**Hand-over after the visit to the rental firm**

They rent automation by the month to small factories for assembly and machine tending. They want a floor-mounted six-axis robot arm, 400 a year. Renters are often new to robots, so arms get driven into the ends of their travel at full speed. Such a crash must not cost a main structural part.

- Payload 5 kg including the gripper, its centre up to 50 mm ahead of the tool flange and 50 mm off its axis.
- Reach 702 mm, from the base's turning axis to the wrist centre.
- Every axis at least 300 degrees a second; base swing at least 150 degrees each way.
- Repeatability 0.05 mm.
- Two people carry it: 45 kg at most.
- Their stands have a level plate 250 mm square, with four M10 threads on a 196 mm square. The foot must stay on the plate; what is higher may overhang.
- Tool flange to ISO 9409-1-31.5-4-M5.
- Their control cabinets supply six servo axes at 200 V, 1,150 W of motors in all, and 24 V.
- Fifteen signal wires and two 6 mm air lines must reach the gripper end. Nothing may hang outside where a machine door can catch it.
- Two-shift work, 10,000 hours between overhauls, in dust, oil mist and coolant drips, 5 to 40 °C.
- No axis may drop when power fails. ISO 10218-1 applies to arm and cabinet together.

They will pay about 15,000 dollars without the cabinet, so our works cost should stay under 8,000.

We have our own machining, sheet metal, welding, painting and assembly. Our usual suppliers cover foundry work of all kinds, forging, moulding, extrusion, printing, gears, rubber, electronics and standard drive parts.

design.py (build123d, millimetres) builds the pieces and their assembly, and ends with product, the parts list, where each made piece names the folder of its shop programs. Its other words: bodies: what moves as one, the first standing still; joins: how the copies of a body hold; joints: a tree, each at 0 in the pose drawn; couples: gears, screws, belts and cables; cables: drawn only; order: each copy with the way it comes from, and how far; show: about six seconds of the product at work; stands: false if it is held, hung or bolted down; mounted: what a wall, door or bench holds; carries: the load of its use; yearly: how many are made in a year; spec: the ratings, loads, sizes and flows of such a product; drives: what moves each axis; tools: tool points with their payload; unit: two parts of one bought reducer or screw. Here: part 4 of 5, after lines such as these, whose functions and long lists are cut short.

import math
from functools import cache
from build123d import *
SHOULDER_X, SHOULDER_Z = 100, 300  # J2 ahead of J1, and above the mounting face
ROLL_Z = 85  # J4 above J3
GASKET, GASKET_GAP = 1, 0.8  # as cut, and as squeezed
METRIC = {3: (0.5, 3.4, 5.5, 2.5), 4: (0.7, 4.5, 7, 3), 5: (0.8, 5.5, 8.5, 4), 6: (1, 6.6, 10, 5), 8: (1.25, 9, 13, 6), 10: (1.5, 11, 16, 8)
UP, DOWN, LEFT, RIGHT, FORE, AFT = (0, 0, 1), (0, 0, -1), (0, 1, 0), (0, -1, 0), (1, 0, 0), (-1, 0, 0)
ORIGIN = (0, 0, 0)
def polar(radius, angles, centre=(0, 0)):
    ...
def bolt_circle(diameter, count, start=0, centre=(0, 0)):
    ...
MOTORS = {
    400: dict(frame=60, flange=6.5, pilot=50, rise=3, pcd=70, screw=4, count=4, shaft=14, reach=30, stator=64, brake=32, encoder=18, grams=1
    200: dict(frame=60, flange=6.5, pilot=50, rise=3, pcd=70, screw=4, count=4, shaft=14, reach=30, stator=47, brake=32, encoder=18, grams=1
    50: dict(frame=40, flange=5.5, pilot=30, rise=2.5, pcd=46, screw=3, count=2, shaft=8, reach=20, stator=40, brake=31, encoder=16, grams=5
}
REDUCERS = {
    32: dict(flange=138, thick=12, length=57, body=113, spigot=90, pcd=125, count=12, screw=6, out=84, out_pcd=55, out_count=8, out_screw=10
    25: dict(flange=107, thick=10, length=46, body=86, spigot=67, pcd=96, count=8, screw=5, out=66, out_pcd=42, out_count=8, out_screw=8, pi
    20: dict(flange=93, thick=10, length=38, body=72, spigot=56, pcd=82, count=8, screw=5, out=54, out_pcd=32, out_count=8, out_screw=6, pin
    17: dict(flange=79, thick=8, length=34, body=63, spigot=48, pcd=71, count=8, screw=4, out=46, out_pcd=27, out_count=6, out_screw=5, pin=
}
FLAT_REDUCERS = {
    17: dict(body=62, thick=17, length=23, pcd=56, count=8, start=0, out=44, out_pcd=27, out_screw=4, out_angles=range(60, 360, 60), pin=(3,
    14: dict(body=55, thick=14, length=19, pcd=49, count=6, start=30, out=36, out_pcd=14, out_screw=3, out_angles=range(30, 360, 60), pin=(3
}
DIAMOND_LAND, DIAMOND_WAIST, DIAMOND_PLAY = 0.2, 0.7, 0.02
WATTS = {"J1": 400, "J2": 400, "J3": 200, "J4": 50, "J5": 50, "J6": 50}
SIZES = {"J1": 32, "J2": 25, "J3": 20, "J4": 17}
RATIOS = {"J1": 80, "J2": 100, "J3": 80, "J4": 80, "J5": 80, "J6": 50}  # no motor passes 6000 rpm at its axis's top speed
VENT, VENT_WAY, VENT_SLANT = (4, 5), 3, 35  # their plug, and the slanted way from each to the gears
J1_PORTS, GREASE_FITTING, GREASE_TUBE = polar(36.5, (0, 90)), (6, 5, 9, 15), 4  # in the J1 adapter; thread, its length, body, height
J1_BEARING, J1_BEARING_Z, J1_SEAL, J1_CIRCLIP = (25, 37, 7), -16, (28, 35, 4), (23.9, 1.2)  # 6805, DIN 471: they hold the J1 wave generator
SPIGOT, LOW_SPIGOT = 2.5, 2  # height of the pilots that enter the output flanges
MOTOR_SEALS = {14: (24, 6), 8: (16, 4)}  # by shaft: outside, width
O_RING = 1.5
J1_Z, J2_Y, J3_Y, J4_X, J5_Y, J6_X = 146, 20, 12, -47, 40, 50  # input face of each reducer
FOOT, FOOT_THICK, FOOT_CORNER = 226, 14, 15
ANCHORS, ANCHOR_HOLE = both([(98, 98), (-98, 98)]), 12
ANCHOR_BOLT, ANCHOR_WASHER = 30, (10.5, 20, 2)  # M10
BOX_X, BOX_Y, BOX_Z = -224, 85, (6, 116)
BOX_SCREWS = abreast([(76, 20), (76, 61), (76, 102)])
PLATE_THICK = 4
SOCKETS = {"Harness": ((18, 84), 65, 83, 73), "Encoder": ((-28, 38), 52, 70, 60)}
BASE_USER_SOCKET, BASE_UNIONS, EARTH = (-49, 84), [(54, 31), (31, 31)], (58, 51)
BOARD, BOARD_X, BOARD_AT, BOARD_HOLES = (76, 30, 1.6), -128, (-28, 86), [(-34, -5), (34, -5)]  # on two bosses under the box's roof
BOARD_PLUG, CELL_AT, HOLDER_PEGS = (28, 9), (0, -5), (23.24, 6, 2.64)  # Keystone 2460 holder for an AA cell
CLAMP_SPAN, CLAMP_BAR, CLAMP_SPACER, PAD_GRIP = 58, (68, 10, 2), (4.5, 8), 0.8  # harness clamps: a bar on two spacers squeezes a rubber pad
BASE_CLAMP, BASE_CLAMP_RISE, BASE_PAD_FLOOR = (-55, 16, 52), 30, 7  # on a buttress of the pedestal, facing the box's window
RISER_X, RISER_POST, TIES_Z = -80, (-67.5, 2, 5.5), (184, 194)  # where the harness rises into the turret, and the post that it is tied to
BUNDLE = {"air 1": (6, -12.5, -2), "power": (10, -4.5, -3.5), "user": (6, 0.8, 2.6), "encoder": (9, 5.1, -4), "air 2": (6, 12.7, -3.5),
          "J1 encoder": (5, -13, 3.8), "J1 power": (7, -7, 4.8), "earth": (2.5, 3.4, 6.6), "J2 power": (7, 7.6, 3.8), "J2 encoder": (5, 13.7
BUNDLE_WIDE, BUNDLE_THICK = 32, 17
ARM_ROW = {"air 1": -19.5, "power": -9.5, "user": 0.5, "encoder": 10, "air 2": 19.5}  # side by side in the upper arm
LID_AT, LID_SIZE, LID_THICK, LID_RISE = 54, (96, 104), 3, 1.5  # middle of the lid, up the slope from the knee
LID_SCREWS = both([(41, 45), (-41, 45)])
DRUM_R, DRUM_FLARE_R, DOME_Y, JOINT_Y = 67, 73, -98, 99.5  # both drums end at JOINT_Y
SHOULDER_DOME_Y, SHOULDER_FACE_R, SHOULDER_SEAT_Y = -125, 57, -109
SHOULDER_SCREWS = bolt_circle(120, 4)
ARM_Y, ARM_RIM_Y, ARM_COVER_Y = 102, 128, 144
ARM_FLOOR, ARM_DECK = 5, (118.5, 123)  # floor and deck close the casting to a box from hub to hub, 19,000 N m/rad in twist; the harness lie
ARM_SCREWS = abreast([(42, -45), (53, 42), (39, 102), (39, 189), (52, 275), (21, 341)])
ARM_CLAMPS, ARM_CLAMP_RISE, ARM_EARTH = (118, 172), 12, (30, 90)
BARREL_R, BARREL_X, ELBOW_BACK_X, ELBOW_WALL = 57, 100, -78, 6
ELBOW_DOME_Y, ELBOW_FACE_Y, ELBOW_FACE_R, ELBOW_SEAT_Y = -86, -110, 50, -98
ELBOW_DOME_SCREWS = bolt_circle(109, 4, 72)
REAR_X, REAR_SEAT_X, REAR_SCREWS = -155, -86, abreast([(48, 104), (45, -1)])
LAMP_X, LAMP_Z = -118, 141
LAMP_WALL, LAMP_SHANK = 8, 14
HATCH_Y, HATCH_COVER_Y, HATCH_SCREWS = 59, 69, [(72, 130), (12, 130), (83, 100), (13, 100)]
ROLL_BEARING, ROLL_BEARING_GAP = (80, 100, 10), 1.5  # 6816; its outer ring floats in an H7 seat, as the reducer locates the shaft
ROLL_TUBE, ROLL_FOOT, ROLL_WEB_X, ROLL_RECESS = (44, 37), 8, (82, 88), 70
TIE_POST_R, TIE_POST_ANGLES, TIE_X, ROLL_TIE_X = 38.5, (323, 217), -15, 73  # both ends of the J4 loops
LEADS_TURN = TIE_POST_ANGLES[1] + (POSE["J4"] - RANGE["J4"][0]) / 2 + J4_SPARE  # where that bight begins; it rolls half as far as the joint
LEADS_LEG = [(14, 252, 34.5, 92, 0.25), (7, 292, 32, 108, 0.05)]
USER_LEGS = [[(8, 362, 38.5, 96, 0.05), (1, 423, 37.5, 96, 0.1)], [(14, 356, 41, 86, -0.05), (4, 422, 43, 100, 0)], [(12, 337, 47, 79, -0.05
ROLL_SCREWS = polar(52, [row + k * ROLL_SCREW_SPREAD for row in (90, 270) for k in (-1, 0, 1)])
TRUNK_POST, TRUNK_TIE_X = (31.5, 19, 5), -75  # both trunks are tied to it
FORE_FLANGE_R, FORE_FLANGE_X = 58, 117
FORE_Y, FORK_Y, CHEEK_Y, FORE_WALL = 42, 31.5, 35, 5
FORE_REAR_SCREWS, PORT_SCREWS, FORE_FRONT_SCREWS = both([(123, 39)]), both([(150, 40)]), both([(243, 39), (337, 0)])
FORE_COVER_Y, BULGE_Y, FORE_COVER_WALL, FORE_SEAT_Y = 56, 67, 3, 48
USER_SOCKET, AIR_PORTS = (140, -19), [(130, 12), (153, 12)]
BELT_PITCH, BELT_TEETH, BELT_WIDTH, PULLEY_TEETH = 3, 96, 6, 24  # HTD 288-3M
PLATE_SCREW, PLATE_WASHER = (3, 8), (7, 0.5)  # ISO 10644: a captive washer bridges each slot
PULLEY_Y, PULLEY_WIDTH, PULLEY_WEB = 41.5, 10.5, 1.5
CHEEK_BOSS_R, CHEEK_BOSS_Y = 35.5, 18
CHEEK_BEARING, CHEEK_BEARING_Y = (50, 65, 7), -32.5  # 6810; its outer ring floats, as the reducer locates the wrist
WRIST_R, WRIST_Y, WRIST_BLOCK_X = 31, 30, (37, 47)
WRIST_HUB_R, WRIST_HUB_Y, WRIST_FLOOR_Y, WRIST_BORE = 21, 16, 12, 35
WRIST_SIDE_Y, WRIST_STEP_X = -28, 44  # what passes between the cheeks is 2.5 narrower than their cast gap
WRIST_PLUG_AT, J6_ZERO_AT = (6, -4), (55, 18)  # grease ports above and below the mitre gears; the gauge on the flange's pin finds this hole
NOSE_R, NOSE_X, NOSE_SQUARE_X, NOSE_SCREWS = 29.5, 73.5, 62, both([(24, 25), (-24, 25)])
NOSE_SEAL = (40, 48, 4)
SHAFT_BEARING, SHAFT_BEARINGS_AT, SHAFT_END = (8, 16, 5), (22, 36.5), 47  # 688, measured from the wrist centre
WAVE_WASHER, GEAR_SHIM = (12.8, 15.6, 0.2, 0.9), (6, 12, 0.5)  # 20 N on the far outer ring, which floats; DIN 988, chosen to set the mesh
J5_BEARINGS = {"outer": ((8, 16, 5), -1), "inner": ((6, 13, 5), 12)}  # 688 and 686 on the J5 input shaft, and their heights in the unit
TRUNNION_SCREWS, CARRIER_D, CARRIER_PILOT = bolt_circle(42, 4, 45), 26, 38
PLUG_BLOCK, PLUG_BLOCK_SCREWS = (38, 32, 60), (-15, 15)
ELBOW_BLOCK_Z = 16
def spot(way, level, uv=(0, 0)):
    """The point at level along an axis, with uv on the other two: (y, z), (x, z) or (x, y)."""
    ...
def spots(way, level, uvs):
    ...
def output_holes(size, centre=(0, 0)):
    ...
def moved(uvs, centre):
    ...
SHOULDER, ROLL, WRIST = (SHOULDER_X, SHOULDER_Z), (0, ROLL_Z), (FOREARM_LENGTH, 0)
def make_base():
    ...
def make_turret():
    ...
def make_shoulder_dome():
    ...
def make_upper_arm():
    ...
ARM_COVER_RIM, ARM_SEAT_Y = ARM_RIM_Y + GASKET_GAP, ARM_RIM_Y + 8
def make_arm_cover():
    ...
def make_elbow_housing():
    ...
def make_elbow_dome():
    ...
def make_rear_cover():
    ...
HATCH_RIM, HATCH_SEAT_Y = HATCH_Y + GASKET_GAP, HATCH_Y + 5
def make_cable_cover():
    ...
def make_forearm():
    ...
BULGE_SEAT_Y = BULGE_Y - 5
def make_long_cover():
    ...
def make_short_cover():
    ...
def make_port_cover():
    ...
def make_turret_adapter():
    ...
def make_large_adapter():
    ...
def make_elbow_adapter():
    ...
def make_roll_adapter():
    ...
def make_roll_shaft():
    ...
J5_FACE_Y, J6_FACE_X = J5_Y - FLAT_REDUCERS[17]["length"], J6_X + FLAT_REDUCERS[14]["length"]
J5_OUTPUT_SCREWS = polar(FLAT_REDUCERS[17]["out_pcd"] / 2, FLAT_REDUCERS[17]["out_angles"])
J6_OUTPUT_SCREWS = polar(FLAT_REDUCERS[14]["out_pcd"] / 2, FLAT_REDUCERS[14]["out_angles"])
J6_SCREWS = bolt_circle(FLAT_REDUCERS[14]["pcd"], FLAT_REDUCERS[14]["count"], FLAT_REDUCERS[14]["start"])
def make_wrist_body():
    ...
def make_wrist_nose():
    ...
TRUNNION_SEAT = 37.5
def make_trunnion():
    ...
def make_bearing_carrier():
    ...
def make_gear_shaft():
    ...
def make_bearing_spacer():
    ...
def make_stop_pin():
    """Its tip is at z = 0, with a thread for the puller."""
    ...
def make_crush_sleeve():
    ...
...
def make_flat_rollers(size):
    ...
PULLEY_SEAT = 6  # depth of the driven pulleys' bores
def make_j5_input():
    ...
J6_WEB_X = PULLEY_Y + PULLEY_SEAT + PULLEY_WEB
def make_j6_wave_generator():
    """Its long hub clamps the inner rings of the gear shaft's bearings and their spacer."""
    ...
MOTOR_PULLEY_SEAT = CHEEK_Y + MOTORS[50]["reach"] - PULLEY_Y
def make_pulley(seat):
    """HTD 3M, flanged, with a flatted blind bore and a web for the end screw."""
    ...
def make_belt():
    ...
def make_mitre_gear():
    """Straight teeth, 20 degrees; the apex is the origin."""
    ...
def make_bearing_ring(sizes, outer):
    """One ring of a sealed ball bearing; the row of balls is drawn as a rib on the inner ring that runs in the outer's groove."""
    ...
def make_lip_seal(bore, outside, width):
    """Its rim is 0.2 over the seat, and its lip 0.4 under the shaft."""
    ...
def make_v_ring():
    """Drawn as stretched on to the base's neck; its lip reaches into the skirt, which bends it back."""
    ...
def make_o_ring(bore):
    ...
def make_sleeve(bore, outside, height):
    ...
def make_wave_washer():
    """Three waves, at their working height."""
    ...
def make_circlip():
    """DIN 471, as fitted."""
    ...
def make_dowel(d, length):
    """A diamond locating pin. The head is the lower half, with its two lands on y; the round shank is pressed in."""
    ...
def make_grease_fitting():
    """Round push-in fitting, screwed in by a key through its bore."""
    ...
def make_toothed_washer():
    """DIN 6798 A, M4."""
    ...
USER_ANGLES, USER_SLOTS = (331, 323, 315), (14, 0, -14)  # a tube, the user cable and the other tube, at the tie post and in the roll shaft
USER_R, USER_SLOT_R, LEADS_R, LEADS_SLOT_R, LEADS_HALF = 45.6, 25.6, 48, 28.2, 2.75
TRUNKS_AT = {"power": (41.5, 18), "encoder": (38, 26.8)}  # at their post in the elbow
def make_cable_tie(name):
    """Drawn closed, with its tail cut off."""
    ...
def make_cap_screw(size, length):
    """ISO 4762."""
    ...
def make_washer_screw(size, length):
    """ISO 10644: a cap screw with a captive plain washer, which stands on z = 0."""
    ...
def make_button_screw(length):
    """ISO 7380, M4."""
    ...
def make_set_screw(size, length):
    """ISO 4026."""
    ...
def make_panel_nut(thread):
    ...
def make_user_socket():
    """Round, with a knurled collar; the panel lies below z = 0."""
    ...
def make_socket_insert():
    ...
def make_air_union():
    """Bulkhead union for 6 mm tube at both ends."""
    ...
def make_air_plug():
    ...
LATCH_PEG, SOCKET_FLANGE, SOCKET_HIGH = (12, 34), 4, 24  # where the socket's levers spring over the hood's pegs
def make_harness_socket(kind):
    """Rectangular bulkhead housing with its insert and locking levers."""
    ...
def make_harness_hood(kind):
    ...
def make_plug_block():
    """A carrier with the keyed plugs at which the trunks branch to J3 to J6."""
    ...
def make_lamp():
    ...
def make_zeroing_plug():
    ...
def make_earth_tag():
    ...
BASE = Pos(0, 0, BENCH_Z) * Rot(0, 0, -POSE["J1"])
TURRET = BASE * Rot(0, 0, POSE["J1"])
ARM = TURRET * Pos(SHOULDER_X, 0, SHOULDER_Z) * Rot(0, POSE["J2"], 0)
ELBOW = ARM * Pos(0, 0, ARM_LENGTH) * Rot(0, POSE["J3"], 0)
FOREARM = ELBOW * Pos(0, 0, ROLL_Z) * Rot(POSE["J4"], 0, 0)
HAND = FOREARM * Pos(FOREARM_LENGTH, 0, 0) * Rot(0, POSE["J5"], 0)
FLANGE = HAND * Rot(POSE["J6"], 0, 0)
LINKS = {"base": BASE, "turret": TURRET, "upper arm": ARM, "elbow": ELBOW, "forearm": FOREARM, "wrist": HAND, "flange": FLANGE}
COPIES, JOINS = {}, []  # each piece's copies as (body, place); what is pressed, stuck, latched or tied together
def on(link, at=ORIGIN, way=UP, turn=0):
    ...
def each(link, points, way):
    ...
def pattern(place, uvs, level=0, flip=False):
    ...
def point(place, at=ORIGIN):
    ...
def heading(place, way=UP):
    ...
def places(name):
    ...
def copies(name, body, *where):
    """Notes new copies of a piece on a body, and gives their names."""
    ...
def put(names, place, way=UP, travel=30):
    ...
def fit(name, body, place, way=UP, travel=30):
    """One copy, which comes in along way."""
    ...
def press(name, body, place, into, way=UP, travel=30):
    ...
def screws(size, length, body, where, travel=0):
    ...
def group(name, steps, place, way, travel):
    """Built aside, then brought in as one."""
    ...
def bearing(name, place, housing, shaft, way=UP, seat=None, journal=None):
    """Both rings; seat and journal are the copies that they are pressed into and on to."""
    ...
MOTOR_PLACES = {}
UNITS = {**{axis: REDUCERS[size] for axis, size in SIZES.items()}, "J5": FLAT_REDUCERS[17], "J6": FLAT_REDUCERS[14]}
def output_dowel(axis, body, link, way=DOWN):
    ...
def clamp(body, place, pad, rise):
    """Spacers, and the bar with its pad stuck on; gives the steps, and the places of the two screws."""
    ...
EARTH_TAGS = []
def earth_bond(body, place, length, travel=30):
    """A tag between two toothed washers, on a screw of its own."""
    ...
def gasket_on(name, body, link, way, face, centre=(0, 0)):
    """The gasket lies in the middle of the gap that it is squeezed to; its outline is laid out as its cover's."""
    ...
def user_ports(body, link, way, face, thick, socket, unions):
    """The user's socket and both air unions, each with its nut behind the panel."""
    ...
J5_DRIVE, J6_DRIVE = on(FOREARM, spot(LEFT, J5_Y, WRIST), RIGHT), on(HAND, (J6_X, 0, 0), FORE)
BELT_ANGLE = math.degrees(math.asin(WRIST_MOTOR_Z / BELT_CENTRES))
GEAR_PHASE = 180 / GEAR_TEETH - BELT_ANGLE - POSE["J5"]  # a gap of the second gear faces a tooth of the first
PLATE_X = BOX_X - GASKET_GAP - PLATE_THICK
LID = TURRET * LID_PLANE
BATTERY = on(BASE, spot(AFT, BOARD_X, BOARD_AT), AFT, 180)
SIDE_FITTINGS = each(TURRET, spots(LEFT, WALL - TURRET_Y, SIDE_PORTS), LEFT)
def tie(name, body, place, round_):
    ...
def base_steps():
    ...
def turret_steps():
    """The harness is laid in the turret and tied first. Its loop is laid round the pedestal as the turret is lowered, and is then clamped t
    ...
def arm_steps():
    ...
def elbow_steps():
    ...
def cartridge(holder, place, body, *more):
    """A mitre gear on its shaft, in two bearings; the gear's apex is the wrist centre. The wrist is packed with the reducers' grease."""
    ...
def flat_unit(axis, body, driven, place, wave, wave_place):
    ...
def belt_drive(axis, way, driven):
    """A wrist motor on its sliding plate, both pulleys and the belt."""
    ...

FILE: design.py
def forearm_steps():
    """Anaerobic flange sealant closes the fixed faces round the wrist's grease: body to J5 output, trunnion, carrier and nose, carrier to J6 housing, and J6 output to tool flange."""
    flat, thin = FLAT_REDUCERS[17], FLAT_REDUCERS[14]
    wrist = [fit("Wrist body", "wrist", HAND), *[fit("Vent plug", "wrist", on(HAND, spot(way, way[2] * WRIST_R, WRIST_PLUG_AT), way)) for way in (UP, DOWN)]]
    shift = (WRIST_SIDE_Y + J5_FACE_Y + LOW_SPIGOT + FORK_Y - CHEEK_BOSS_Y) / 2  # it slides in by the middle of the gap
    steps = [fit("Forearm", "forearm", FOREARM), {"group": "wrist body", "steps": wrist}, {"put": ["@wrist body"], "path": [heading(HAND, (0, -shift, 0)), heading(HAND, (110, 0, 0))]}]
    unit = flat_unit("J5", "forearm", "wrist", J5_DRIVE, "input", J5_DRIVE * Rot(0, 0, -BELT_ANGLE))
    for (side, (_, z)), housing in zip(J5_BEARINGS.items(), ("forearm", "wrist")):
        unit += copies(f"J5 {side} bearing outer ring", housing, J5_DRIVE * Pos(0, 0, z)) + copies(f"J5 {side} bearing inner ring", "J5 input", J5_DRIVE * Pos(0, 0, z))
    steps += [put(unit, J5_DRIVE, DOWN, 40), screws(3, 20, "forearm", pattern(J5_DRIVE, bolt_circle(flat["pcd"], flat["count"], flat["start"]), J5_STEP, True))]
    steps += [output_dowel("J5", "wrist", "Wrist body-1", UP), screws(4, 12, "wrist", each(HAND, spots(RIGHT, WRIST_FLOOR_Y, J5_OUTPUT_SCREWS), RIGHT))]
    cheek = bearing("Cheek bearing", on(FOREARM, spot(RIGHT, CHEEK_BEARING_Y, WRIST), RIGHT), "forearm", "wrist", DOWN, journal="Trunnion-1")
    steps += cartridge("Trunnion", on(FOREARM, spot(RIGHT, 0, WRIST), RIGHT, BELT_ANGLE), "J6 cross shaft", cheek)
    steps.append(screws(3, 16, "wrist", each(HAND, spots(RIGHT, -TRUNNION_SEAT, TRUNNION_SCREWS), RIGHT)))
    steps += cartridge("Bearing carrier", on(HAND, ORIGIN, FORE, GEAR_PHASE), "J6 input")
    steps.append(put(flat_unit("J6", "wrist", "flange", J6_DRIVE, "wave generator", J6_DRIVE * Rot(0, 0, GEAR_PHASE)), J6_DRIVE))
    steps += [screws(3, 25, "wrist", pattern(J6_DRIVE, J6_SCREWS, thin["thick"])), screws(3, 6, "J6 input", [on(HAND, (J6_WEB_X, 0, 0), FORE)])]
    flange = [fit("Tool flange", "flange", FLANGE), output_dowel("J6", "flange", "Tool flange-1"), fit("Vent plug", "flange", on(FLANGE, (TOOL_SEAT_X, 0, 0), FORE))]
    steps += [*group("tool flange", flange, FLANGE, FORE, 30), screws(3, 10, "flange", each(FLANGE, spots(FORE, TOOL_SEAT_X, J6_OUTPUT_SCREWS), FORE))]
    nose = [fit("Wrist nose", "wrist", HAND), press("Nose seal", "wrist", on(HAND, (NOSE_X, 0, 0), AFT), "Wrist nose-1", DOWN)]
    steps += [*group("nose", nose, HAND, FORE, 50), screws(3, 20, "wrist", each(HAND, spots(FORE, NOSE_SQUARE_X, NOSE_SCREWS), FORE))]
    steps += belt_drive("J5", LEFT, "J5 input") + belt_drive("J6", RIGHT, "J6 cross shaft")
    steps = group("forearm", steps, FOREARM, FORE, 30)
    for row, out in ((ROLL_SCREWS[:3], 40), (ROLL_SCREWS[3:], -40)):
        names = copies("Cap screw M4x14", "forearm", *each(FOREARM, spots(FORE, FORE_FLANGE_X, row), FORE))
        steps.append({"put": names, "path": [heading(FOREARM, (20, 0, 0)), heading(FOREARM, (0, 0, out))]})
    return steps


def cover(name, body, link, way, holes_, seat, size, length, place=None, travel=40):
    return [put(copies(name, body, place or link), link, way, travel), screws(size, length, body, each(link, spots(way, seat, holes_), way))]


def connector_steps():
    plate, sockets = on(BASE, (PLATE_X, 0, 0), FORE), {kind: on(BASE, spot(AFT, PLATE_X, at), AFT) for kind, (at, *_) in SOCKETS.items()}
    steps = [fit("Connector plate", "base", plate)]
    for kind, socket in sockets.items():
        steps += [fit(f"{kind} socket", "base", socket), screws(4, 8, "base", pattern(socket, socket_holes(kind), SOCKET_FLANGE))]
    steps += user_ports("base", BASE, AFT, PLATE_X, PLATE_THICK, BASE_USER_SOCKET, BASE_UNIONS)
    steps += earth_bond("base", plate * Pos(*EARTH, PLATE_THICK) * Rot(0, 0, 90), 6)
    steps = [fit("Battery board", "base", BATTERY, UP, 120), screws(3, 6, "base", pattern(BATTERY, BOARD_HOLES, BOARD[2])), gasket_on("Plate gasket", "base", BASE, AFT, BOX_X),
             *group("connector plate", steps, BASE, AFT, 60), screws(4, 12, "base", each(BASE, spots(AFT, PLATE_X, BOX_SCREWS), AFT))]
    for kind, socket in sockets.items():
        steps.append(fit(f"{kind} plug", "base", socket))
        JOINS.append([f"{kind} plug-1", f"{kind} socket-1", "snap"])  # the levers are thrown over the pegs by hand
    return steps


def cover_steps():
    steps = [fit("Lid gasket", "turret", LID * Pos(0, 0, (GASKET_GAP - GASKET) / 2)), fit("Turret lid", "turret", LID * Pos(0, 0, GASKET_GAP))]
    steps += [screws(4, 10, "turret", pattern(LID, LID_SCREWS, GASKET_GAP + LID_THICK))]
    steps.append(gasket_on("Shoulder gasket", "turret", TURRET, RIGHT, DOME_Y, SHOULDER))
    steps += cover("Shoulder dome", "turret", TURRET, RIGHT, moved(SHOULDER_SCREWS, SHOULDER), SHOULDER_SEAT_Y, 4, 20, TURRET * Pos(SHOULDER_X, 0, SHOULDER_Z))
    steps += [gasket_on("Arm gasket", "upper arm", ARM, LEFT, ARM_RIM_Y), *cover("Arm cover", "upper arm", ARM, LEFT, ARM_SCREWS, ARM_SEAT_Y, 4, 16)]
    steps += [gasket_on("Elbow gasket", "elbow", ELBOW, RIGHT, ELBOW_DOME_Y), *cover("Elbow dome", "elbow", ELBOW, RIGHT, ELBOW_DOME_SCREWS, ELBOW_SEAT_Y, 4, 20)]
    steps += [gasket_on("Hatch gasket", "elbow", ELBOW, LEFT, HATCH_Y), *cover("Cable cover", "elbow", ELBOW, LEFT, HATCH_SCREWS, HATCH_SEAT_Y, 4, 12, travel=12)]
    rear = [fit("Rear cover", "elbow", ELBOW), fit("Lamp", "elbow", on(ELBOW, (LAMP_X, 0, LAMP_Z))), fit("Lamp nut", "elbow", on(ELBOW, (LAMP_X, 0, LAMP_Z - LAMP_WALL), DOWN))]
    steps += [gasket_on("Rear gasket", "elbow", ELBOW, AFT, ELBOW_BACK_X), *group("rear cover", rear, ELBOW, AFT, 90), screws(4, 16, "elbow", each(ELBOW, spots(AFT, REAR_SEAT_X, REAR_SCREWS), AFT))]
    steps += [gasket_on("Forearm gasket", "forearm", FOREARM, way, way[1] * FORE_Y) for way in (LEFT, RIGHT)]
    steps += cover("Long cover", "forearm", FOREARM, LEFT, FORE_FRONT_SCREWS, FORE_SEAT_Y, 3, 12)
    steps.append(screws(3, 25, "forearm", each(FOREARM, spots(LEFT, BULGE_SEAT_Y, FORE_REAR_SCREWS), LEFT)))
    steps += cover("Short cover", "forearm", FOREARM, RIGHT, FORE_FRONT_SCREWS, -FORE_SEAT_Y, 3, 12)
    ports = [fit("Port cover", "forearm", FOREARM), *user_ports("forearm", FOREARM, RIGHT, -BULGE_Y, FORE_COVER_WALL + 0.2, USER_SOCKET, AIR_PORTS)]
    steps.append(gasket_on("Port gasket", "forearm", FOREARM, RIGHT, -FORE_SEAT_Y))
    return [*steps, *group("port cover", ports, FOREARM, RIGHT, 30), screws(3, 25, "forearm", each(FOREARM, spots(RIGHT, -BULGE_SEAT_Y, FORE_REAR_SCREWS + PORT_SCREWS), RIGHT))]


def anchor_steps():
    """They come in from the side, under the skirt."""
    steps = []
    for x, y in ANCHORS:
        seat, path = BASE * Pos(x, y, FOOT_THICK), [[0, 0, 40], heading(BASE, (x, 2 * y, 0))]
        steps += [{"put": copies("Anchor washer", "base", seat), "path": path}, {"put": copies(f"Cap screw M10x{ANCHOR_BOLT}", "base", seat * Pos(0, 0, ANCHOR_WASHER[2])), "path": path}]
    return steps


def tie_steps():
    """The harness is led on through arm, elbow and forearm before this step; the order leaves cables out"""
    posts_, steps = on(ELBOW, spot(FORE, TIE_X, ROLL), FORE), []
    for z in ARM_CLAMPS:
        pieces, seats = clamp("upper arm", on(ARM, (0, ARM_DECK[1], z), LEFT), "Arm pad", ARM_CLAMP_RISE)
        steps += [*pieces, put(copies("Button screw M4x25", "upper arm", *seats), ARM, LEFT)]
    return [*steps, tie("Trunk tie", "elbow", on(ELBOW, (TRUNK_TIE_X, 0, 0), FORE), "Elbow housing-1"), tie("User line tie", "elbow", posts_, "Elbow housing-1"),
            tie("Wrist lead tie", "elbow", posts_, "Elbow housing-1"), tie("Roll tie", "forearm", on(FOREARM, (ROLL_TIE_X, 0, 0), FORE), "Roll shaft-1")]


ORDER = [*base_steps(), *turret_steps(), *arm_steps(), *elbow_steps(), *forearm_steps(), *tie_steps(), *connector_steps(), *cover_steps(), *anchor_steps()]


# ---- Harness. A station is (body, point, heading, the way in which a bundle is wide).
def along(body, *corners):
    """Corners on a link; a fourth item says which way the bundle is wide on the run that ends there."""
    return [(body, Vector(point(LINKS[body], c[:3])), Vector(heading(LINKS[body], c[3])) if len(c) > 3 else None) for c in corners]


def carried(wide, before, after):
    """A bundle's width, taken round a bend without twist."""
    return wide - (before + after) * (wide.dot(after) / (1 + before.dot(after)))

def course(corners, wide=UP):
    """Stations along straight runs, with each corner rounded as widely as its runs allow."""
    legs = [b[1] - a[1] for a, b in zip(corners, corners[1:])]
    ways = [leg.normalized() for leg in legs]
    turns = [0, *[math.tan(math.radians(a.get_angle(b)) / 2) for a, b in zip(ways, ways[1:])], 0]
    room = [min(leg.length / max(a + b, 1e-6), 80) for leg, a, b in zip(legs, turns, turns[1:])]
    cuts = [0, *[min(a, b) * turn for a, b, turn in zip(room, room[1:], turns[1:])], 0]
    stations, wide = [], Vector(wide)
    for k, way in enumerate(ways):
        if k:
            wide = carried(wide, ways[k - 1], way)
            if turns[k] > 0.4:  # the middle of a wide bend
                middle, sag = (ways[k - 1] + way).normalized(), cuts[k] / turns[k] * (math.hypot(1, turns[k]) - 1)
                stations.append((corners[k][0], corners[k][1] + (way - ways[k - 1]).normalized() * sag, middle, carried(wide, way, middle)))
        wide = corners[k + 1][2] or wide
        wide = (wide - way * wide.dot(way)).normalized()
        start, end = corners[k][1] + way * cuts[k], corners[k + 1][1] - way * cuts[k + 1]
        ends = [start, end] if (end - start).length > 4 else [start if k == 0 else end if k == len(ways) - 1 else (start + end) / 2]
        stations += [(corners[k + 1][0], at, way, wide) for at in ends if not stations or (at - stations[-1][1]).length > 1]
    return stations


def lane(stations, across_, above):
    """One line of a bundle."""
    return [(body, at + wide * across_ + way.cross(wide) * above, way, wide) for body, at, way, wide in stations]


def onward(stations, run, corners):
    """Straight on for run, then round further corners."""
    body, at, way, wide = stations[-1]
    return stations + course([(body, at, None), (body, at + way * run, None), *corners], wide)[1:]


def back(stations):
    return [(body, at, -way, wide) for body, at, way, wide in stations[::-1]]


def into(body, place, at, way, run):
    """The last two corners of a line that ends in a plug at a point, whose mouth looks along way."""
    return [(body, Vector(point(place, Vector(at) + Vector(way) * out)), None) for out in (run, 0)]


def plugged(axis, kind, run):
    return into(CARRIERS[axis], MOTOR_PLACES[axis], motor_plugs(WATTS[axis])[kind], AFT, run)


def from_plate(stations, run, at, depth, out):
    """Leads a line back to its socket in the connector plate."""
    return back(onward(back(stations), run, into("base", BASE, (PLATE_X + depth, *at), FORE, out)))


def from_block(x, y, way, run):
    """The first two corners of a lead that leaves the plug block's top or side."""
    return into("elbow", ELBOW, (x, y, ELBOW_BLOCK_Z + PLUG_BLOCK[1] / 2 * way[2]), way, run)[::-1]


CARRIERS = {"J1": "turret", "J2": "turret", "J3": "elbow", "J4": "elbow", "J5": "forearm", "J6": "forearm"}  # the link that holds each motor
POWER, ENCODER = 0, 1
CLAMPED_X, DECK_Y = BASE_CLAMP[0] - BASE_PAD_FLOOR - BUNDLE_THICK / 2, ARM_DECK[1]
# through the base's clamp, a rolling loop round the pedestal, and up through the turret's floor
J1_LOOP = course(along("base", (-116, 58, BASE_CLAMP[2]), (CLAMPED_X, 40, BASE_CLAMP[2], DOWN), (CLAMPED_X, -6, BASE_CLAMP[2], DOWN), (-17, -94, 47), (37, -80, 44), (82, -20, 51), (82, -20, 168),
                       (41, -79, 107), (30, -83, 97)) + along("turret", (RISER_X, -57, 70), (RISER_X, 0, 115, UP), (RISER_X, 0, TIES_Z[1] + 6, RIGHT)))
# a slack loop beside the J1 motor, and over the J2 hub
J2_LOOP = onward(J1_LOOP[-1:], 10, along("turret", (-110, 26, 294), (-20, 49, 251, RIGHT), (-22, 45, 147, RIGHT), (50, 48, 213, RIGHT), (46, 44, 346, RIGHT), (90, 69, 346, RIGHT)))[2:]
# up through the arm's window, along the deck under both clamps, and down to the J3 hub
ARM_RUN = course(along("upper arm", (0, 114, 58), (0, 128, 64, FORE), (0, 130, 84), (0, DECK_Y, 108), (0, DECK_Y, 184), (0, 130, 208), (0, 130, 241), (0, 106, 243)))


def round_roll(body, x, angle, radius, lean=0, dive=0):
    """A station by the J4 axis; it leans from forward toward rising angles, and dives toward the shaft."""
    place = (ELBOW * Pos(0, 0, ROLL_Z) if body == "elbow" else FOREARM) * Rot(angle, 0, 0)
    return body, Vector(point(place, (x, radius, 0))), Vector(heading(place, spot(LEFT, -dive, polar(1, [lean])[0]))).normalized(), Vector(heading(place, LEFT))


def j4_loop(leg, radius, turn, slot, slot_r):
    """From a tie post round the roll shaft as far as turn, and back to the tie before the web: a bight that unrolls either way."""
    out, home = TIE_X + 10, ROLL_TIE_X - 18
    bend, rise = (home - out) / 2, radius - slot_r
    return [*[round_roll("elbow", *station) for station in leg], round_roll("elbow", out, turn, radius, 90),
            round_roll("elbow", out + bend, turn + math.degrees(bend / radius), radius), round_roll("elbow", home, turn, radius, -90),
            round_roll("forearm", home - 2, slot + 40, slot_r + rise / 4, -77, rise / 30), *[round_roll("forearm", x, slot, slot_r) for x in (ROLL_TIE_X + 3, ROLL_WEB_X[1])]]


def by_post(angle, radius, *xs):
    y, z = polar(radius, [angle], ROLL)[0]
    return along("elbow", *[(x, y, z) for x in xs])


WRIST_LEADS = course(from_block(-145, -5, UP, 20) + by_post(TIE_POST_ANGLES[1], LEADS_R, -56, TIE_X + 2))
WRIST_LEADS[-1] = round_roll("elbow", TIE_X + 2, TIE_POST_ANGLES[1], LEADS_R)
WRIST_LEADS += j4_loop(LEADS_LEG, 30, LEADS_TURN, 180, LEADS_SLOT_R)
WRIST_LEADS = onward(WRIST_LEADS, 6, along("forearm", (108, -23, 0)))


def bundled(stations, name):
    return lane(stations, *BUNDLE[name][1:])


def trunk(name, *socket):
    """From the connector plate to the arm's upper window."""
    return from_plate(bundled(J1_LOOP + J2_LOOP, name), *socket) + lane(ARM_RUN, ARM_ROW[name], BUNDLE[name][0] / 2)


def to_block(name, stations, run, corners, before, x):
    """Round the J3 hub, along the post in the elbow, and into the plug block's left side."""
    y, z = TRUNKS_AT[name]
    return onward(stations, run, along("elbow", *corners, (before, y, z), (x, y, z), (x, 11.5, z)))


def user_line(k, stations, run, corners, before, radius, turn, port, out):
    """Round the J3 hub to the tie post, a bight for J4, and across the forearm to the port cover."""
    stations = onward(stations, run, along("elbow", *corners) + by_post(USER_ANGLES[k], USER_R, before, TIE_X + 2)) + j4_loop(USER_LEGS[k], radius, turn, USER_SLOTS[k], USER_SLOT_R)
    return onward(stations, 8, into("forearm", FOREARM, (port[0], 12 - BULGE_Y, port[1]), LEFT, out))


def to_tag(body, k, run):
    return into(body, EARTH_TAGS[k], (0, 13, 2.2), LEFT, run)


def pole(kind, y, z=0):
    return moved([(y, z)], SOCKETS[kind][0])[0]


def from_socket(kind, y, z, run):
    return into("base", BASE, (PLATE_X + 10, *pole(kind, y, z)), FORE, run)[::-1]


def low_lead(name, socket, run, corners):
    return onward(from_plate(bundled(J1_LOOP, name), *socket), run, corners)


def wrist_lead(across_, above, run, corners):
    return onward(lane(WRIST_LEADS, across_ * LEADS_HALF, above * LEADS_HALF), run, corners)


def grease_tube(side, run, corners, port, rise):
    mouth = (0, 0, GREASE_FITTING[3])
    return course(into("turret", SIDE_FITTINGS[side], mouth, UP, run)[::-1] + along("turret", *corners) + into("turret", pattern(MOTOR_PLACES["J1"], J1_PORTS, 0, True)[port], mouth, UP, rise))


LINES = [  # diameter, colour, stations; the first five all pass behind the J3 hub, with slack for its full forward swing
    (BUNDLE["power"][0], "black rubber", to_block("power", trunk("power", 11, pole("Harness", 20), 10, 9), 12, [(-6, 76, -43), (-8, 40, -50), (-43, 39, -22), (-47, 42, 18)], -77, -122)),
    (BUNDLE["encoder"][0], "grey plastic", to_block("encoder", trunk("encoder", 24, pole("Encoder", 14), 10, 35), 11, [(28, 48, -39), (-44, 57, -29), (-38, 41, 27)], -73, -108)),
    (BUNDLE["air 1"][0], "blue plastic", user_line(0, trunk("air 1", 26, BASE_UNIONS[0], 12, 18), 11, [(-46, 82, -35), (-27, 54, 19), (-60, 22, 31)], -38, 29, 532, AIR_PORTS[0], 55)),
    (BUNDLE["user"][0], "black rubber", user_line(1, trunk("user", 42, BASE_USER_SOCKET, 12, 14), 5, [(-2, 75, -27), (-62, 106, -29), (-39, 50, 16)], -60, 40, 490, USER_SOCKET, 38)),
    (BUNDLE["air 2"][0], "blue plastic", user_line(2, trunk("air 2", 44, BASE_UNIONS[1], 12, 41), 6, [(10, 68, -57), (-24, 86, -46), (-45, 80, -4)], -30, 48, 463, AIR_PORTS[1], 92)),
    (BUNDLE["J1 power"][0], "black rubber", low_lead("J1 power", (55, pole("Harness", 6, 6), 10, 72), 27, plugged("J1", POWER, 4))),
    (BUNDLE["J1 encoder"][0], "grey plastic", low_lead("J1 encoder", (61, pole("Encoder", -2, 8), 10, 21), 55, plugged("J1", ENCODER, 32))),
    (BUNDLE["J2 power"][0], "black rubber", low_lead("J2 power", (20, pole("Harness", -8, -6), 10, 39), 42, along("turret", (-38, -63, 259)) + plugged("J2", POWER, 29))),
    (BUNDLE["J2 encoder"][0], "grey plastic", low_lead("J2 encoder", (21, pole("Encoder", 0, -8), 10, 78), 13, along("turret", (-127, -55, 234), (141, -17, 238), (77, -64, 258)) + plugged("J2", ENCODER, 38))),
    (6, "black rubber", course(from_block(-96, -11.5, RIGHT, 24) + along("elbow", (-83, -44, 46)) + plugged("J3", POWER, 20))),
    (5, "grey plastic", course(from_block(-107, -11.5, RIGHT, 22) + along("elbow", (-93, -35, 34), (-43, -33, 32), (-42, -61, 43)) + plugged("J3", ENCODER, 22))),
    (5.5, "black rubber", course(from_block(-91, 0, UP, 10) + plugged("J4", POWER, 10))),
    (5, "grey plastic", course(from_block(-133, 0, UP, 10) + plugged("J4", ENCODER, 10))),
    (5.5, "black rubber", wrist_lead(-1, -1, 19, plugged("J5", POWER, 17))),
    (5, "grey plastic", wrist_lead(1, -1, 23, plugged("J5", ENCODER, 26))),
    (5.5, "black rubber", wrist_lead(1, 1, 20, plugged("J6", POWER, 20))),
    (5, "grey plastic", wrist_lead(-1, 1, 22, plugged("J6", ENCODER, 39))),
    (3, "black rubber", course(from_block(-126, -11.5, RIGHT, 20) + along("elbow", (-122, -31, 112)) + into("elbow", ELBOW, (LAMP_X, 0, LAMP_Z - LAMP_SHANK), DOWN, 13))),
    (2.5, "green plastic", course(from_socket("Harness", 29, 8, 20) + along("base", (-150, 68, 90), (-84, 62, 84)) + to_tag("base", 0, 24))),
    (2.5, "green plastic", onward(from_plate(bundled(J1_LOOP, "earth") + lane(J2_LOOP, 5, 2.5), 31, pole("Harness", 29, 0), 10, 19), 22, along("upper arm", (32, 107, 33), (22, 135, 55)) + to_tag("upper arm", 1, 12))),
    (2.5, "green plastic", course(from_socket("Harness", 29, -8, 18) + along("base", (-200, 30, 54)) + to_tag("base", 2, 12))),
    (2.5, "red plastic", course(from_socket("Encoder", -18, 8, 28) + into("base", BATTERY, (*BOARD_PLUG, BOARD[2] + 6), UP, 24))),
    (GREASE_TUBE, "white plastic", grease_tube(0, 13, [(40, -35, 204)], 0, 20)),
    (GREASE_TUBE, "white plastic", grease_tube(1, 14, [], 1, 16)),
]
CABLES = [{"d": d, "finish": finish, "through": [[body, [round(c, 2) for c in at], [round(c, 4) for c in way]] for body, at, way, _ in stations]} for d, finish, stations in LINES]

if __name__ == "__main__":
    assembly = Compound(children=[
        *[at * make_base() for at in places("Base")],  # Base
        *[at * make_toothed_washer() for at in places("Toothed washer")],  # Toothed washer
        *[at * make_earth_tag() for at in places("Earth tag")],  # Earth tag
        *[at * make_set_screw(6, 6) for at in places("Grease plug")],  # Grease plug
        *[at * make_set_screw(12, 12) for at in places("Large grease plug")],  # Large grease plug
        *[at * make_set_screw(*VENT) for at in places("Vent plug")],  # Vent plug
        *[at * make_grease_fitting() for at in places("Grease fitting")],  # Grease fitting
        *[at * make_v_ring() for at in places("J1 V-ring")],  # J1 V-ring
        *[at * make_zeroing_plug() for at in places("Zeroing plug")],  # Zeroing plug
        *[at * make_clamp_bar() for at in places("Clamp bar")],  # Clamp bar
        *[at * make_sleeve(*CLAMP_SPACER, BASE_CLAMP_RISE) for at in places("Clamp spacer 30")],  # Clamp spacer 30
        *[at * make_sleeve(*CLAMP_SPACER, ARM_CLAMP_RISE) for at in places("Clamp spacer 12")],  # Clamp spacer 12
        *[at * make_base_pad() for at in places("Base pad")],  # Base pad
        *[at * make_arm_pad() for at in places("Arm pad")],  # Arm pad
        *[at * make_turret() for at in places("Turret")],  # Turret
        *[at * make_stop_pin() for at in places("Stop pin")],  # Stop pin
        *[at * make_crush_sleeve() for at in places("Crush sleeve")],  # Crush sleeve
        *[at * make_turret_adapter() for at in places("Turret adapter")],  # Turret adapter
        *[at * make_bearing_ring(J1_BEARING, True) for at in places("J1 input bearing outer ring")],  # J1 input bearing outer ring
        *[at * make_bearing_ring(J1_BEARING, False) for at in places("J1 input bearing inner ring")],  # J1 input bearing inner ring
        *[at * make_lip_seal(*J1_SEAL) for at in places("J1 input seal")],  # J1 input seal
        *[at * make_circlip() for at in places("Circlip")],  # Circlip
        *[at * make_o_ring(94) for at in places("O-ring 94")],  # O-ring 94
        *[at * make_o_ring(30) for at in places("O-ring 30")],  # O-ring 30
        *[at * make_pedestal_ring() for at in places("Pedestal ring")],  # Pedestal ring
        *[at * make_large_adapter() for at in places("Large adapter")],  # Large adapter
        *[at * make_lip_seal(14, *MOTOR_SEALS[14]) for at in places("Motor seal 14")],  # Motor seal 14
        *[at * make_motor_stator(400) for at in places("400 W motor stator")],  # 400 W motor stator
        *[at * make_motor_rotor(400) for at in places("400 W motor rotor")],  # 400 W motor rotor
        *[at * make_motor_frame(400) for at in places("400 W motor frame")],  # 400 W motor frame
        *[at * make_motor_brake(400) for at in places("400 W motor brake")],  # 400 W motor brake
        *[at * make_motor_encoder(400) for at in places("400 W motor encoder")],  # 400 W motor encoder
        *[at * make_motor_bearing(400) for at in places("400 W motor bearing")],  # 400 W motor bearing
        *[at * make_o_ring(71) for at in places("O-ring 71")],  # O-ring 71
        *[at * make_j1_wave_generator() for at in places("J1 reducer wave generator")],  # J1 reducer wave generator
        *[at * make_reducer_output(32) for at in places("J1 reducer output")],  # J1 reducer output
        *[at * make_reducer_housing(32) for at in places("J1 reducer housing")],  # J1 reducer housing
        *[at * make_reducer_rollers(32) for at in places("J1 reducer rollers")],  # J1 reducer rollers
        *[at * make_o_ring(24) for at in places("O-ring 24")],  # O-ring 24
        *[at * make_wave_generator(25) for at in places("J2 reducer wave generator")],  # J2 reducer wave generator
        *[at * make_reducer_output(25) for at in places("J2 reducer output")],  # J2 reducer output
        *[at * make_reducer_housing(25) for at in places("J2 reducer housing")],  # J2 reducer housing
        *[at * make_reducer_rollers(25) for at in places("J2 reducer rollers")],  # J2 reducer rollers
        *[at * make_set_screw(6, 6) for at in places("Small blanking plug")],  # Small blanking plug
        *[at * make_upper_arm() for at in places("Upper arm")],  # Upper arm
        *[at * make_shoulder_dust_ring() for at in places("Shoulder dust ring")],  # Shoulder dust ring
        *[at * make_elbow_dust_ring() for at in places("Elbow dust ring")],  # Elbow dust ring
        *[at * make_stop_dog() for at in places("Stop dog")],  # Stop dog
        *[at * make_shoulder_ring() for at in places("Shoulder ring")],  # Shoulder ring
        *[at * make_elbow_ring() for at in places("Elbow ring")],  # Elbow ring
        *[at * make_elbow_housing() for at in places("Elbow housing")],  # Elbow housing
        *[at * make_elbow_adapter() for at in places("Elbow adapter")],  # Elbow adapter
        *[at * make_motor_stator(200) for at in places("200 W motor stator")],  # 200 W motor stator
        *[at * make_motor_rotor(200) for at in places("200 W motor rotor")],  # 200 W motor rotor
        *[at * make_motor_frame(200) for at in places("200 W motor frame")],  # 200 W motor frame
        *[at * make_motor_brake(200) for at in places("200 W motor brake")],  # 200 W motor brake
        *[at * make_motor_encoder(200) for at in places("200 W motor encoder")],  # 200 W motor encoder
        *[at * make_motor_bearing(200) for at in places("200 W motor bearing")],  # 200 W motor bearing
        *[at * make_o_ring(60) for at in places("O-ring 60")],  # O-ring 60
        *[at * make_wave_generator(20) for at in places("J3 reducer wave generator")],  # J3 reducer wave generator
        *[at * make_reducer_output(20) for at in places("J3 reducer output")],  # J3 reducer output
        *[at * make_reducer_housing(20) for at in places("J3 reducer housing")],  # J3 reducer housing
        *[at * make_reducer_rollers(20) for at in places("J3 reducer rollers")],  # J3 reducer rollers
        *[at * make_o_ring(18) for at in places("O-ring 18")],  # O-ring 18
        *[at * make_roll_adapter() for at in places("Roll adapter")],  # Roll adapter
        *[at * make_lip_seal(8, *MOTOR_SEALS[8]) for at in places("Motor seal 8")],  # Motor seal 8
        *[at * make_motor_stator(50) for at in places("50 W motor stator")],  # 50 W motor stator
        *[at * make_motor_rotor(50) for at in places("50 W motor rotor")],  # 50 W motor rotor
        *[at * make_motor_frame(50) for at in places("50 W motor frame")],  # 50 W motor frame
        *[at * make_motor_brake(50) for at in places("50 W motor brake")],  # 50 W motor brake
        *[at * make_motor_encoder(50) for at in places("50 W motor encoder")],  # 50 W motor encoder
        *[at * make_motor_bearing(50) for at in places("50 W motor bearing")],  # 50 W motor bearing
        *[at * make_o_ring(52) for at in places("O-ring 52")],  # O-ring 52
        *[at * make_wave_generator(17) for at in places("J4 reducer wave generator")],  # J4 reducer wave generator
        *[at * make_reducer_output(17) for at in places("J4 reducer output")],  # J4 reducer output
        *[at * make_reducer_housing(17) for at in places("J4 reducer housing")],  # J4 reducer housing
        *[at * make_reducer_rollers(17) for at in places("J4 reducer rollers")],  # J4 reducer rollers
        *[at * make_o_ring(14) for at in places("O-ring 14")],  # O-ring 14
        *[at * make_bearing_ring(ROLL_BEARING, True) for at in places("Roll bearing outer ring")],  # Roll bearing outer ring
        *[at * make_bearing_ring(ROLL_BEARING, False) for at in places("Roll bearing inner ring")],  # Roll bearing inner ring
        *[at * make_roll_shaft() for at in places("Roll shaft")],  # Roll shaft
        *[at * make_roll_dust_ring() for at in places("Roll dust ring")],  # Roll dust ring
        *[at * make_set_screw(8, 8) for at in places("Large blanking plug")],  # Large blanking plug
        *[at * make_plug_block() for at in places("Plug block")],  # Plug block
        *[at * make_forearm() for at in places("Forearm")],  # Forearm
        *[at * make_wrist_body() for at in places("Wrist body")],  # Wrist body
        *[at * make_j5_input() for at in places("J5 reducer input")],  # J5 reducer input
        *[at * make_flat_output(17) for at in places("J5 reducer output")],  # J5 reducer output
        *[at * make_flat_housing(17) for at in places("J5 reducer housing")],  # J5 reducer housing
        *[at * make_flat_rollers(17) for at in places("J5 reducer rollers")],  # J5 reducer rollers
        *[at * make_bearing_ring(J5_BEARINGS["outer"][0], True) for at in places("J5 outer bearing outer ring")],  # J5 outer bearing outer ring
        *[at * make_bearing_ring(J5_BEARINGS["outer"][0], False) for at in places("J5 outer bearing inner ring")],  # J5 outer bearing inner ring
        *[at * make_bearing_ring(J5_BEARINGS["inner"][0], True) for at in places("J5 inner bearing outer ring")],  # J5 inner bearing outer ring
        *[at * make_bearing_ring(J5_BEARINGS["inner"][0], False) for at in places("J5 inner bearing inner ring")],  # J5 inner bearing inner ring
        *[at * make_bearing_ring(CHEEK_BEARING, True) for at in places("Cheek bearing outer ring")],  # Cheek bearing outer ring
        *[at * make_bearing_ring(CHEEK_BEARING, False) for at in places("Cheek bearing inner ring")],  # Cheek bearing inner ring
        *[at * make_trunnion() for at in places("Trunnion")],  # Trunnion
        *[at * make_bearing_ring(SHAFT_BEARING, True) for at in places("Gear bearing outer ring")],  # Gear bearing outer ring
        *[at * make_bearing_ring(SHAFT_BEARING, False) for at in places("Gear bearing inner ring")],  # Gear bearing inner ring
        *[at * make_gear_shaft() for at in places("Gear shaft")],  # Gear shaft
        *[at * make_bearing_spacer() for at in places("Bearing spacer")],  # Bearing spacer
        *[at * make_wave_washer() for at in places("Wave washer")],  # Wave washer
        *[at * make_sleeve(*GEAR_SHIM) for at in places("Gear shim")],  # Gear shim
        *[at * make_mitre_gear() for at in places("Mitre gear")],  # Mitre gear
        *[at * make_set_screw(3, 5) for at in places("Gear set screw")],  # Gear set screw
        *[at * make_bearing_carrier() for at in places("Bearing carrier")],  # Bearing carrier
        *[at * make_j6_wave_generator() for at in places("J6 reducer wave generator")],  # J6 reducer wave generator
        *[at * make_flat_output(14) for at in places("J6 reducer output")],  # J6 reducer output
        *[at * make_flat_housing(14) for at in places("J6 reducer housing")],  # J6 reducer housing
        *[at * make_flat_rollers(14) for at in places("J6 reducer rollers")],  # J6 reducer rollers
        *[at * make_tool_flange() for at in places("Tool flange")],  # Tool flange
        *[at * make_wrist_nose() for at in places("Wrist nose")],  # Wrist nose
        *[at * make_lip_seal(*NOSE_SEAL) for at in places("Nose seal")],  # Nose seal
        *[at * make_motor_plate() for at in places("Motor plate")],  # Motor plate
        *[at * make_washer_screw(*PLATE_SCREW) for at in places("Motor plate screw")],  # Motor plate screw
        *[at * make_pulley(MOTOR_PULLEY_SEAT) for at in places("Motor pulley")],  # Motor pulley
        *[at * make_pulley(PULLEY_SEAT) for at in places("Wrist pulley")],  # Wrist pulley
        *[at * make_belt() for at in places("Timing belt")],  # Timing belt
        *[at * make_cable_tie("Riser tie") for at in places("Riser tie")],  # Riser tie
        *[at * make_cable_tie("Trunk tie") for at in places("Trunk tie")],  # Trunk tie
        *[at * make_cable_tie("User line tie") for at in places("User line tie")],  # User line tie
        *[at * make_cable_tie("Wrist lead tie") for at in places("Wrist lead tie")],  # Wrist lead tie
        *[at * make_cable_tie("Roll tie") for at in places("Roll tie")],  # Roll tie
        *[at * make_connector_plate() for at in places("Connector plate")],  # Connector plate
        *[at * make_harness_socket("Harness") for at in places("Harness socket")],  # Harness socket
        *[at * make_harness_socket("Encoder") for at in places("Encoder socket")],  # Encoder socket
        *[at * make_user_socket() for at in places("User socket")],  # User socket
        *[at * make_socket_insert() for at in places("Socket insert")],  # Socket insert
        *[at * make_panel_nut(22) for at in places("Socket nut")],  # Socket nut
        *[at * make_air_union() for at in places("Air union")],  # Air union
        *[at * make_panel_nut(12) for at in places("Union nut")],  # Union nut
        *[at * make_air_plug() for at in places("Air plug")],  # Air plug
        *[at * make_battery_board() for at in places("Battery board")],  # Battery board
        *[at * make_plate_gasket() for at in places("Plate gasket")],  # Plate gasket
        *[at * make_harness_hood("Harness") for at in places("Harness plug")],  # Harness plug
        *[at * make_harness_hood("Encoder") for at in places("Encoder plug")],  # Encoder plug
        *[at * make_lid_gasket() for at in places("Lid gasket")],  # Lid gasket
        *[at * make_turret_lid() for at in places("Turret lid")],  # Turret lid
        *[at * make_shoulder_gasket() for at in places("Shoulder gasket")],  # Shoulder gasket
        *[at * make_shoulder_dome() for at in places("Shoulder dome")],  # Shoulder dome
        *[at * make_arm_gasket() for at in places("Arm gasket")],  # Arm gasket
        *[at * make_arm_cover() for at in places("Arm cover")],  # Arm cover
        *[at * make_elbow_gasket() for at in places("Elbow gasket")],  # Elbow gasket
        *[at * make_elbow_dome() for at in places("Elbow dome")],  # Elbow dome
        *[at * make_hatch_gasket() for at in places("Hatch gasket")],  # Hatch gasket
        *[at * make_cable_cover() for at in places("Cable cover")],  # Cable cover
        *[at * make_rear_cover() for at in places("Rear cover")],  # Rear cover
        *[at * make_lamp() for at in places("Lamp")],  # Lamp
        *[at * make_panel_nut(10) for at in places("Lamp nut")],  # Lamp nut
        *[at * make_rear_gasket() for at in places("Rear gasket")],  # Rear gasket
        *[at * make_forearm_gasket() for at in places("Forearm gasket")],  # Forearm gasket
        *[at * make_long_cover() for at in places("Long cover")],  # Long cover
        *[at * make_short_cover() for at in places("Short cover")],  # Short cover
        *[at * make_port_gasket() for at in places("Port gasket")],  # Port gasket
        *[at * make_port_cover() for at in places("Port cover")],  # Port cover
        *[at * make_sleeve(*ANCHOR_WASHER) for at in places("Anchor washer")],  # Anchor washer
        *[at * make_dowel(3, 8) for at in places("Dowel 3x8")],  # Dowel 3x8
        *[at * make_dowel(4, 8) for at in places("Dowel 4x8")],  # Dowel 4x8
        *[at * make_dowel(5, 12) for at in places("Dowel 5x12")],  # Dowel 5x12
        *[at * make_dowel(6, 14) for at in places("Dowel 6x14")],  # Dowel 6x14
        *[at * make_button_screw(6) for at in places("Button screw M4x6")],  # Button screw M4x6
        *[at * make_button_screw(25) for at in places("Button screw M4x25")],  # Button screw M4x25
        *[at * make_cap_screw(3, 6) for at in places("Cap screw M3x6")],  # Cap screw M3x6
        *[at * make_cap_screw(3, 8) for at in places("Cap screw M3x8")],  # Cap screw M3x8
        *[at * make_cap_screw(3, 10) for at in places("Cap screw M3x10")],  # Cap screw M3x10
        *[at * make_cap_screw(3, 12) for at in places("Cap screw M3x12")],  # Cap screw M3x12
        *[at * make_cap_screw(3, 16) for at in places("Cap screw M3x16")],  # Cap screw M3x16
        *[at * make_cap_screw(3, 20) for at in places("Cap screw M3x20")],  # Cap screw M3x20
        *[at * make_cap_screw(3, 25) for at in places("Cap screw M3x25")],  # Cap screw M3x25
        *[at * make_cap_screw(4, 6) for at in places("Cap screw M4x6")],  # Cap screw M4x6
        *[at * make_cap_screw(4, 8) for at in places("Cap screw M4x8")],  # Cap screw M4x8
        *[at * make_cap_screw(4, 10) for at in places("Cap screw M4x10")],  # Cap screw M4x10
        *[at * make_cap_screw(4, 12) for at in places("Cap screw M4x12")],  # Cap screw M4x12
        *[at * make_cap_screw(4, 14) for at in places("Cap screw M4x14")],  # Cap screw M4x14
        *[at * make_cap_screw(4, 16) for at in places("Cap screw M4x16")],  # Cap screw M4x16
        *[at * make_cap_screw(4, 20) for at in places("Cap screw M4x20")],  # Cap screw M4x20
        *[at * make_cap_screw(4, 30) for at in places("Cap screw M4x30")],  # Cap screw M4x30
        *[at * make_cap_screw(4, 40) for at in places("Cap screw M4x40")],  # Cap screw M4x40
        *[at * make_cap_screw(5, 12) for at in places("Cap screw M5x12")],  # Cap screw M5x12
        *[at * make_cap_screw(5, 16) for at in places("Cap screw M5x16")],  # Cap screw M5x16
        *[at * make_cap_screw(5, 25) for at in places("Cap screw M5x25")],  # Cap screw M5x25
        *[at * make_cap_screw(5, 30) for at in places("Cap screw M5x30")],  # Cap screw M5x30
        *[at * make_cap_screw(5, 35) for at in places("Cap screw M5x35")],  # Cap screw M5x35
        *[at * make_cap_screw(6, 25) for at in places("Cap screw M6x25")],  # Cap screw M6x25
        *[at * make_cap_screw(6, 30) for at in places("Cap screw M6x30")],  # Cap screw M6x30
        *[at * make_cap_screw(8, 30) for at in places("Cap screw M8x30")],  # Cap screw M8x30
        *[at * make_cap_screw(10, 30) for at in places("Cap screw M10x30")],  # Cap screw M10x30
        *[at * make_cap_screw(10, 35) for at in places("Cap screw M10x35")],  # Cap screw M10x35
    ])

PAINT = "#e9ebee paint"
CASTINGS = ["Base", "Turret", "Upper arm", "Elbow housing", "Forearm", "Shoulder dome", "Arm cover", "Elbow dome", "Rear cover", "Cable cover", "Long cover", "Short cover", "Port cover"]
MADE = {
    **{name: ("aluminium A356", PAINT) for name in CASTINGS},  # the five links are brought to T6 before they are milled, which their programs leave out
    **{name: ("steel C45", "blackened steel") for name in ("Turret adapter", "Large adapter", "Gear shaft", "Bearing spacer", "Stop pin", "Pedestal ring", "Shoulder ring", "Elbow ring")},
    **{name: ("aluminium 6061-T6", "aluminium") for name in ("Elbow adapter", "Roll adapter", "Roll shaft", "Trunnion", "Bearing carrier")},
    **{name: ("aluminium 6061-T6", PAINT) for name in ("Wrist body", "Wrist nose")},
    **{name: ("mild steel S235", PAINT) for name in ("Connector plate", "Turret lid", "Stop dog")},
    **{name: ("mild steel S235", "zinc steel") for name in ("Motor plate", "Clamp bar", "Crush sleeve")},
    "Tool flange": ("stainless steel 303", "stainless steel"),
    **{name: ("rubber NBR", "black rubber") for name in COPIES if name.endswith(("gasket", " pad"))},
    **{name: ("felt", "dark grey felt") for name in COPIES if name.endswith("dust ring")},  # with a self-adhesive back
    "Battery board": ("FR4", "green"),
}


def thread(d, pitch, start, end, male=False):
    return {"male": male, "d": d, "pitch": pitch, "from": list(start), "to": list(end)}


def threads(uvs, screw, top, depth):
    return [thread(screw, METRIC[screw][0], (u, v, top), (u, v, top - depth)) for u, v in uvs]


def bought(name, material, finish, grams, **more):
    return {"bought": name, "material": material, "finish": finish, "grams": round(grams, 1), **more}


def motor_pieces(watts):
    m, name = MOTORS[watts], f"AC servo motor 200 V {watts} W, 3000 rpm rated and 6000 at most, with 24 V brake of {watts / (100 * math.pi):.2f} N m and absolute encoder"
    end = END_SCREW[m["shaft"]]
    return {
        f"{watts} W motor frame": bought(name, "aluminium", "black paint", 0.16 * m["grams"]),
        f"{watts} W motor stator": bought(name, "steel", "copper", 0.34 * m["grams"]),
        f"{watts} W motor rotor": bought(name, "steel", "steel", 0.17 * m["grams"], threads=threads([(0, 0)], end, m["reach"], 2.4 * end)),
        f"{watts} W motor brake": bought(name, "steel", "black paint", 0.25 * m["grams"]),
        f"{watts} W motor encoder": bought(name, "PBT-GF30", "#b3261e plastic", 0.04 * m["grams"]),
        f"{watts} W motor bearing": bought(name, "bearing steel", "steel", 0.02 * m["grams"]),
    }

def reducer_pieces(prefix, name, r, holes_, wave, **more):
    return {
        f"{prefix} housing": bought(name, "alloy steel", "grey steel", 0.58 * r["grams"]),
        f"{prefix} output": bought(name, "bearing steel", "bright steel", 0.32 * r["grams"], threads=threads(holes_, r["out_screw"], r["length"], output_depth(r))),
        f"{prefix} rollers": bought(name, "bearing steel", "bright steel", 0.007 * r["grams"]),
        f"{prefix} {wave}": bought(name, "alloy steel", "bright steel", 0.09 * r["grams"], **more),
    }


def bearing_pieces(prefix, name, grams):
    return {f"{prefix} bearing {side} ring": bought(name, "bearing steel", "ground steel", grams * share) for side, share in (("outer", 0.6), ("inner", 0.4))}


J5_END = J5_Y - PULLEY_Y - PULLEY_SEAT
J5_UNIT = f"strain wave reducer, flat unit 17, {RATIOS['J5']} to 1, with its input shaft in two ball bearings"
PULLEY = f"timing pulley HTD 3M, {PULLEY_TEETH} teeth, flanged, 8 mm flatted bore"
LAMP = "panel indicator lamp 10 mm, LED, 24 V 0.5 W, with its seal and nut"
USER = "circular panel socket M22, 17 poles, 30 V 1 A"
BOUGHT = {
    **{name: {"bought": f"ISO4762 {name.split()[-1]}", "finish": "blackened steel" if name.endswith(("M10x30", "M4x14")) else "zinc steel"} for name in COPIES if name.startswith("Cap screw")},
    **{name: {"bought": f"ORING {name.split()[-1]}x{O_RING}", "material": "rubber NBR"} for name in COPIES if name.startswith("O-ring")},
    **{name: piece for watts in MOTORS for name, piece in motor_pieces(watts).items()},
    **{name: piece for axis, size in SIZES.items() for name, piece in reducer_pieces(
        f"{axis} reducer", f"strain wave reducer, housed unit {size}, {RATIOS[axis]} to 1, with crossed roller bearing", REDUCERS[size], output_holes(size), "wave generator").items()},
    **reducer_pieces("J5 reducer", J5_UNIT, FLAT_REDUCERS[17], flat_output_holes(17), "input", threads=threads([(0, 0)], 3, J5_END, -7)),
    **reducer_pieces("J6 reducer", f"strain wave reducer, flat unit 14, {RATIOS['J6']} to 1", FLAT_REDUCERS[14], flat_output_holes(14), "wave generator"),
    **bearing_pieces("Roll", "sealed ball bearing 6816, 80 x 100 x 10", 150),
    **bearing_pieces("Cheek", "sealed ball bearing 6810, 50 x 65 x 7", 52),
    **bearing_pieces("J5 outer", J5_UNIT, 4),
    **bearing_pieces("J5 inner", J5_UNIT, 2.5),
    **bearing_pieces("J1 input", "sealed ball bearing 6805, 25 x 37 x 7", 22),
    **bearing_pieces("Gear", "sealed ball bearing 688, 8 x 16 x 5", 4),
    **{f"Dowel {d}x{length}": bought(f"hardened dowel pin {d} p6 x {length}, ground, with a diamond head of {d - DIAMOND_PLAY:g}", "hardened steel, 60 HRC", "ground steel", 0.0048 * d * d * length) for d, length, _, _ in (unit["pin"] for unit in UNITS.values())},
    **{name: {"bought": f"ISO7380 {name.split()[-1]}", "finish": "zinc steel"} for name in COPIES if name.startswith("Button screw")},
    **{f"Clamp spacer {rise}": bought("spacer sleeve {} x {} x {}".format(*CLAMP_SPACER, rise), "aluminium", "aluminium", 0.093 * rise) for rise in (BASE_CLAMP_RISE, ARM_CLAMP_RISE)},
    **{f"Motor seal {shaft}": bought(f"rotary shaft seal {shaft} x {outside} x {width}, NBR", "rubber NBR", "black rubber", outside / 6) for shaft, (outside, width) in MOTOR_SEALS.items()},
    "Nose seal": bought("rotary shaft seal {} x {} x {}, NBR".format(*NOSE_SEAL), "rubber NBR", "black rubber", 4),
    "J1 V-ring": bought("V-ring face seal VL-220, NBR", "rubber NBR", "black rubber", 26),
    "J1 input seal": bought("rotary shaft seal {} x {} x {}, NBR".format(*J1_SEAL), "rubber NBR", "black rubber", 3),
    "Circlip": bought("shaft circlip DIN 471 25 x 1.2", "spring steel", "blackened steel", 1.9, flexible=True),
    "Wave washer": bought("wave spring washer 15.6 x 12.8 x 0.2, 20 N at 0.9", "spring steel", "steel", 0.1, flexible=True),
    "Gear shim": bought("shim ring DIN 988 {} x {} x {}".format(*GEAR_SHIM), "steel", "steel", 0.3),
    "Grease fitting": bought("push-in fitting M6 for 4 mm tube, round, with hexagon socket, 10 bar", "brass", "nickel", 5, threads=[thread(6, 1, ORIGIN, (0, 0, -GREASE_FITTING[1]), True)]),
    "Large grease plug": {"bought": "ISO4026 M12x12"},
    "Vent plug": {"bought": "ISO4026 M{}x{}".format(*VENT)},
    "Motor plate screw": bought("hexagon socket cap screw M{}x{} with captive plain washer, ISO 10644, class 10.9".format(*PLATE_SCREW), "steel", "zinc steel", 0.9,
                                threads=[thread(PLATE_SCREW[0], METRIC[PLATE_SCREW[0]][0], ORIGIN, (0, 0, PLATE_WASHER[1] - PLATE_SCREW[1]), True)]),
    "Motor pulley": bought(PULLEY + ", with hub", "aluminium", "aluminium", 12),
    "Wrist pulley": bought(PULLEY, "aluminium", "aluminium", 10),
    "Timing belt": bought(f"timing belt HTD 3M, {BELT_WIDTH} wide, endless, {BELT_PITCH * BELT_TEETH} long, {BELT_TEETH} teeth", "rubber", "black rubber", 4, flexible=True),
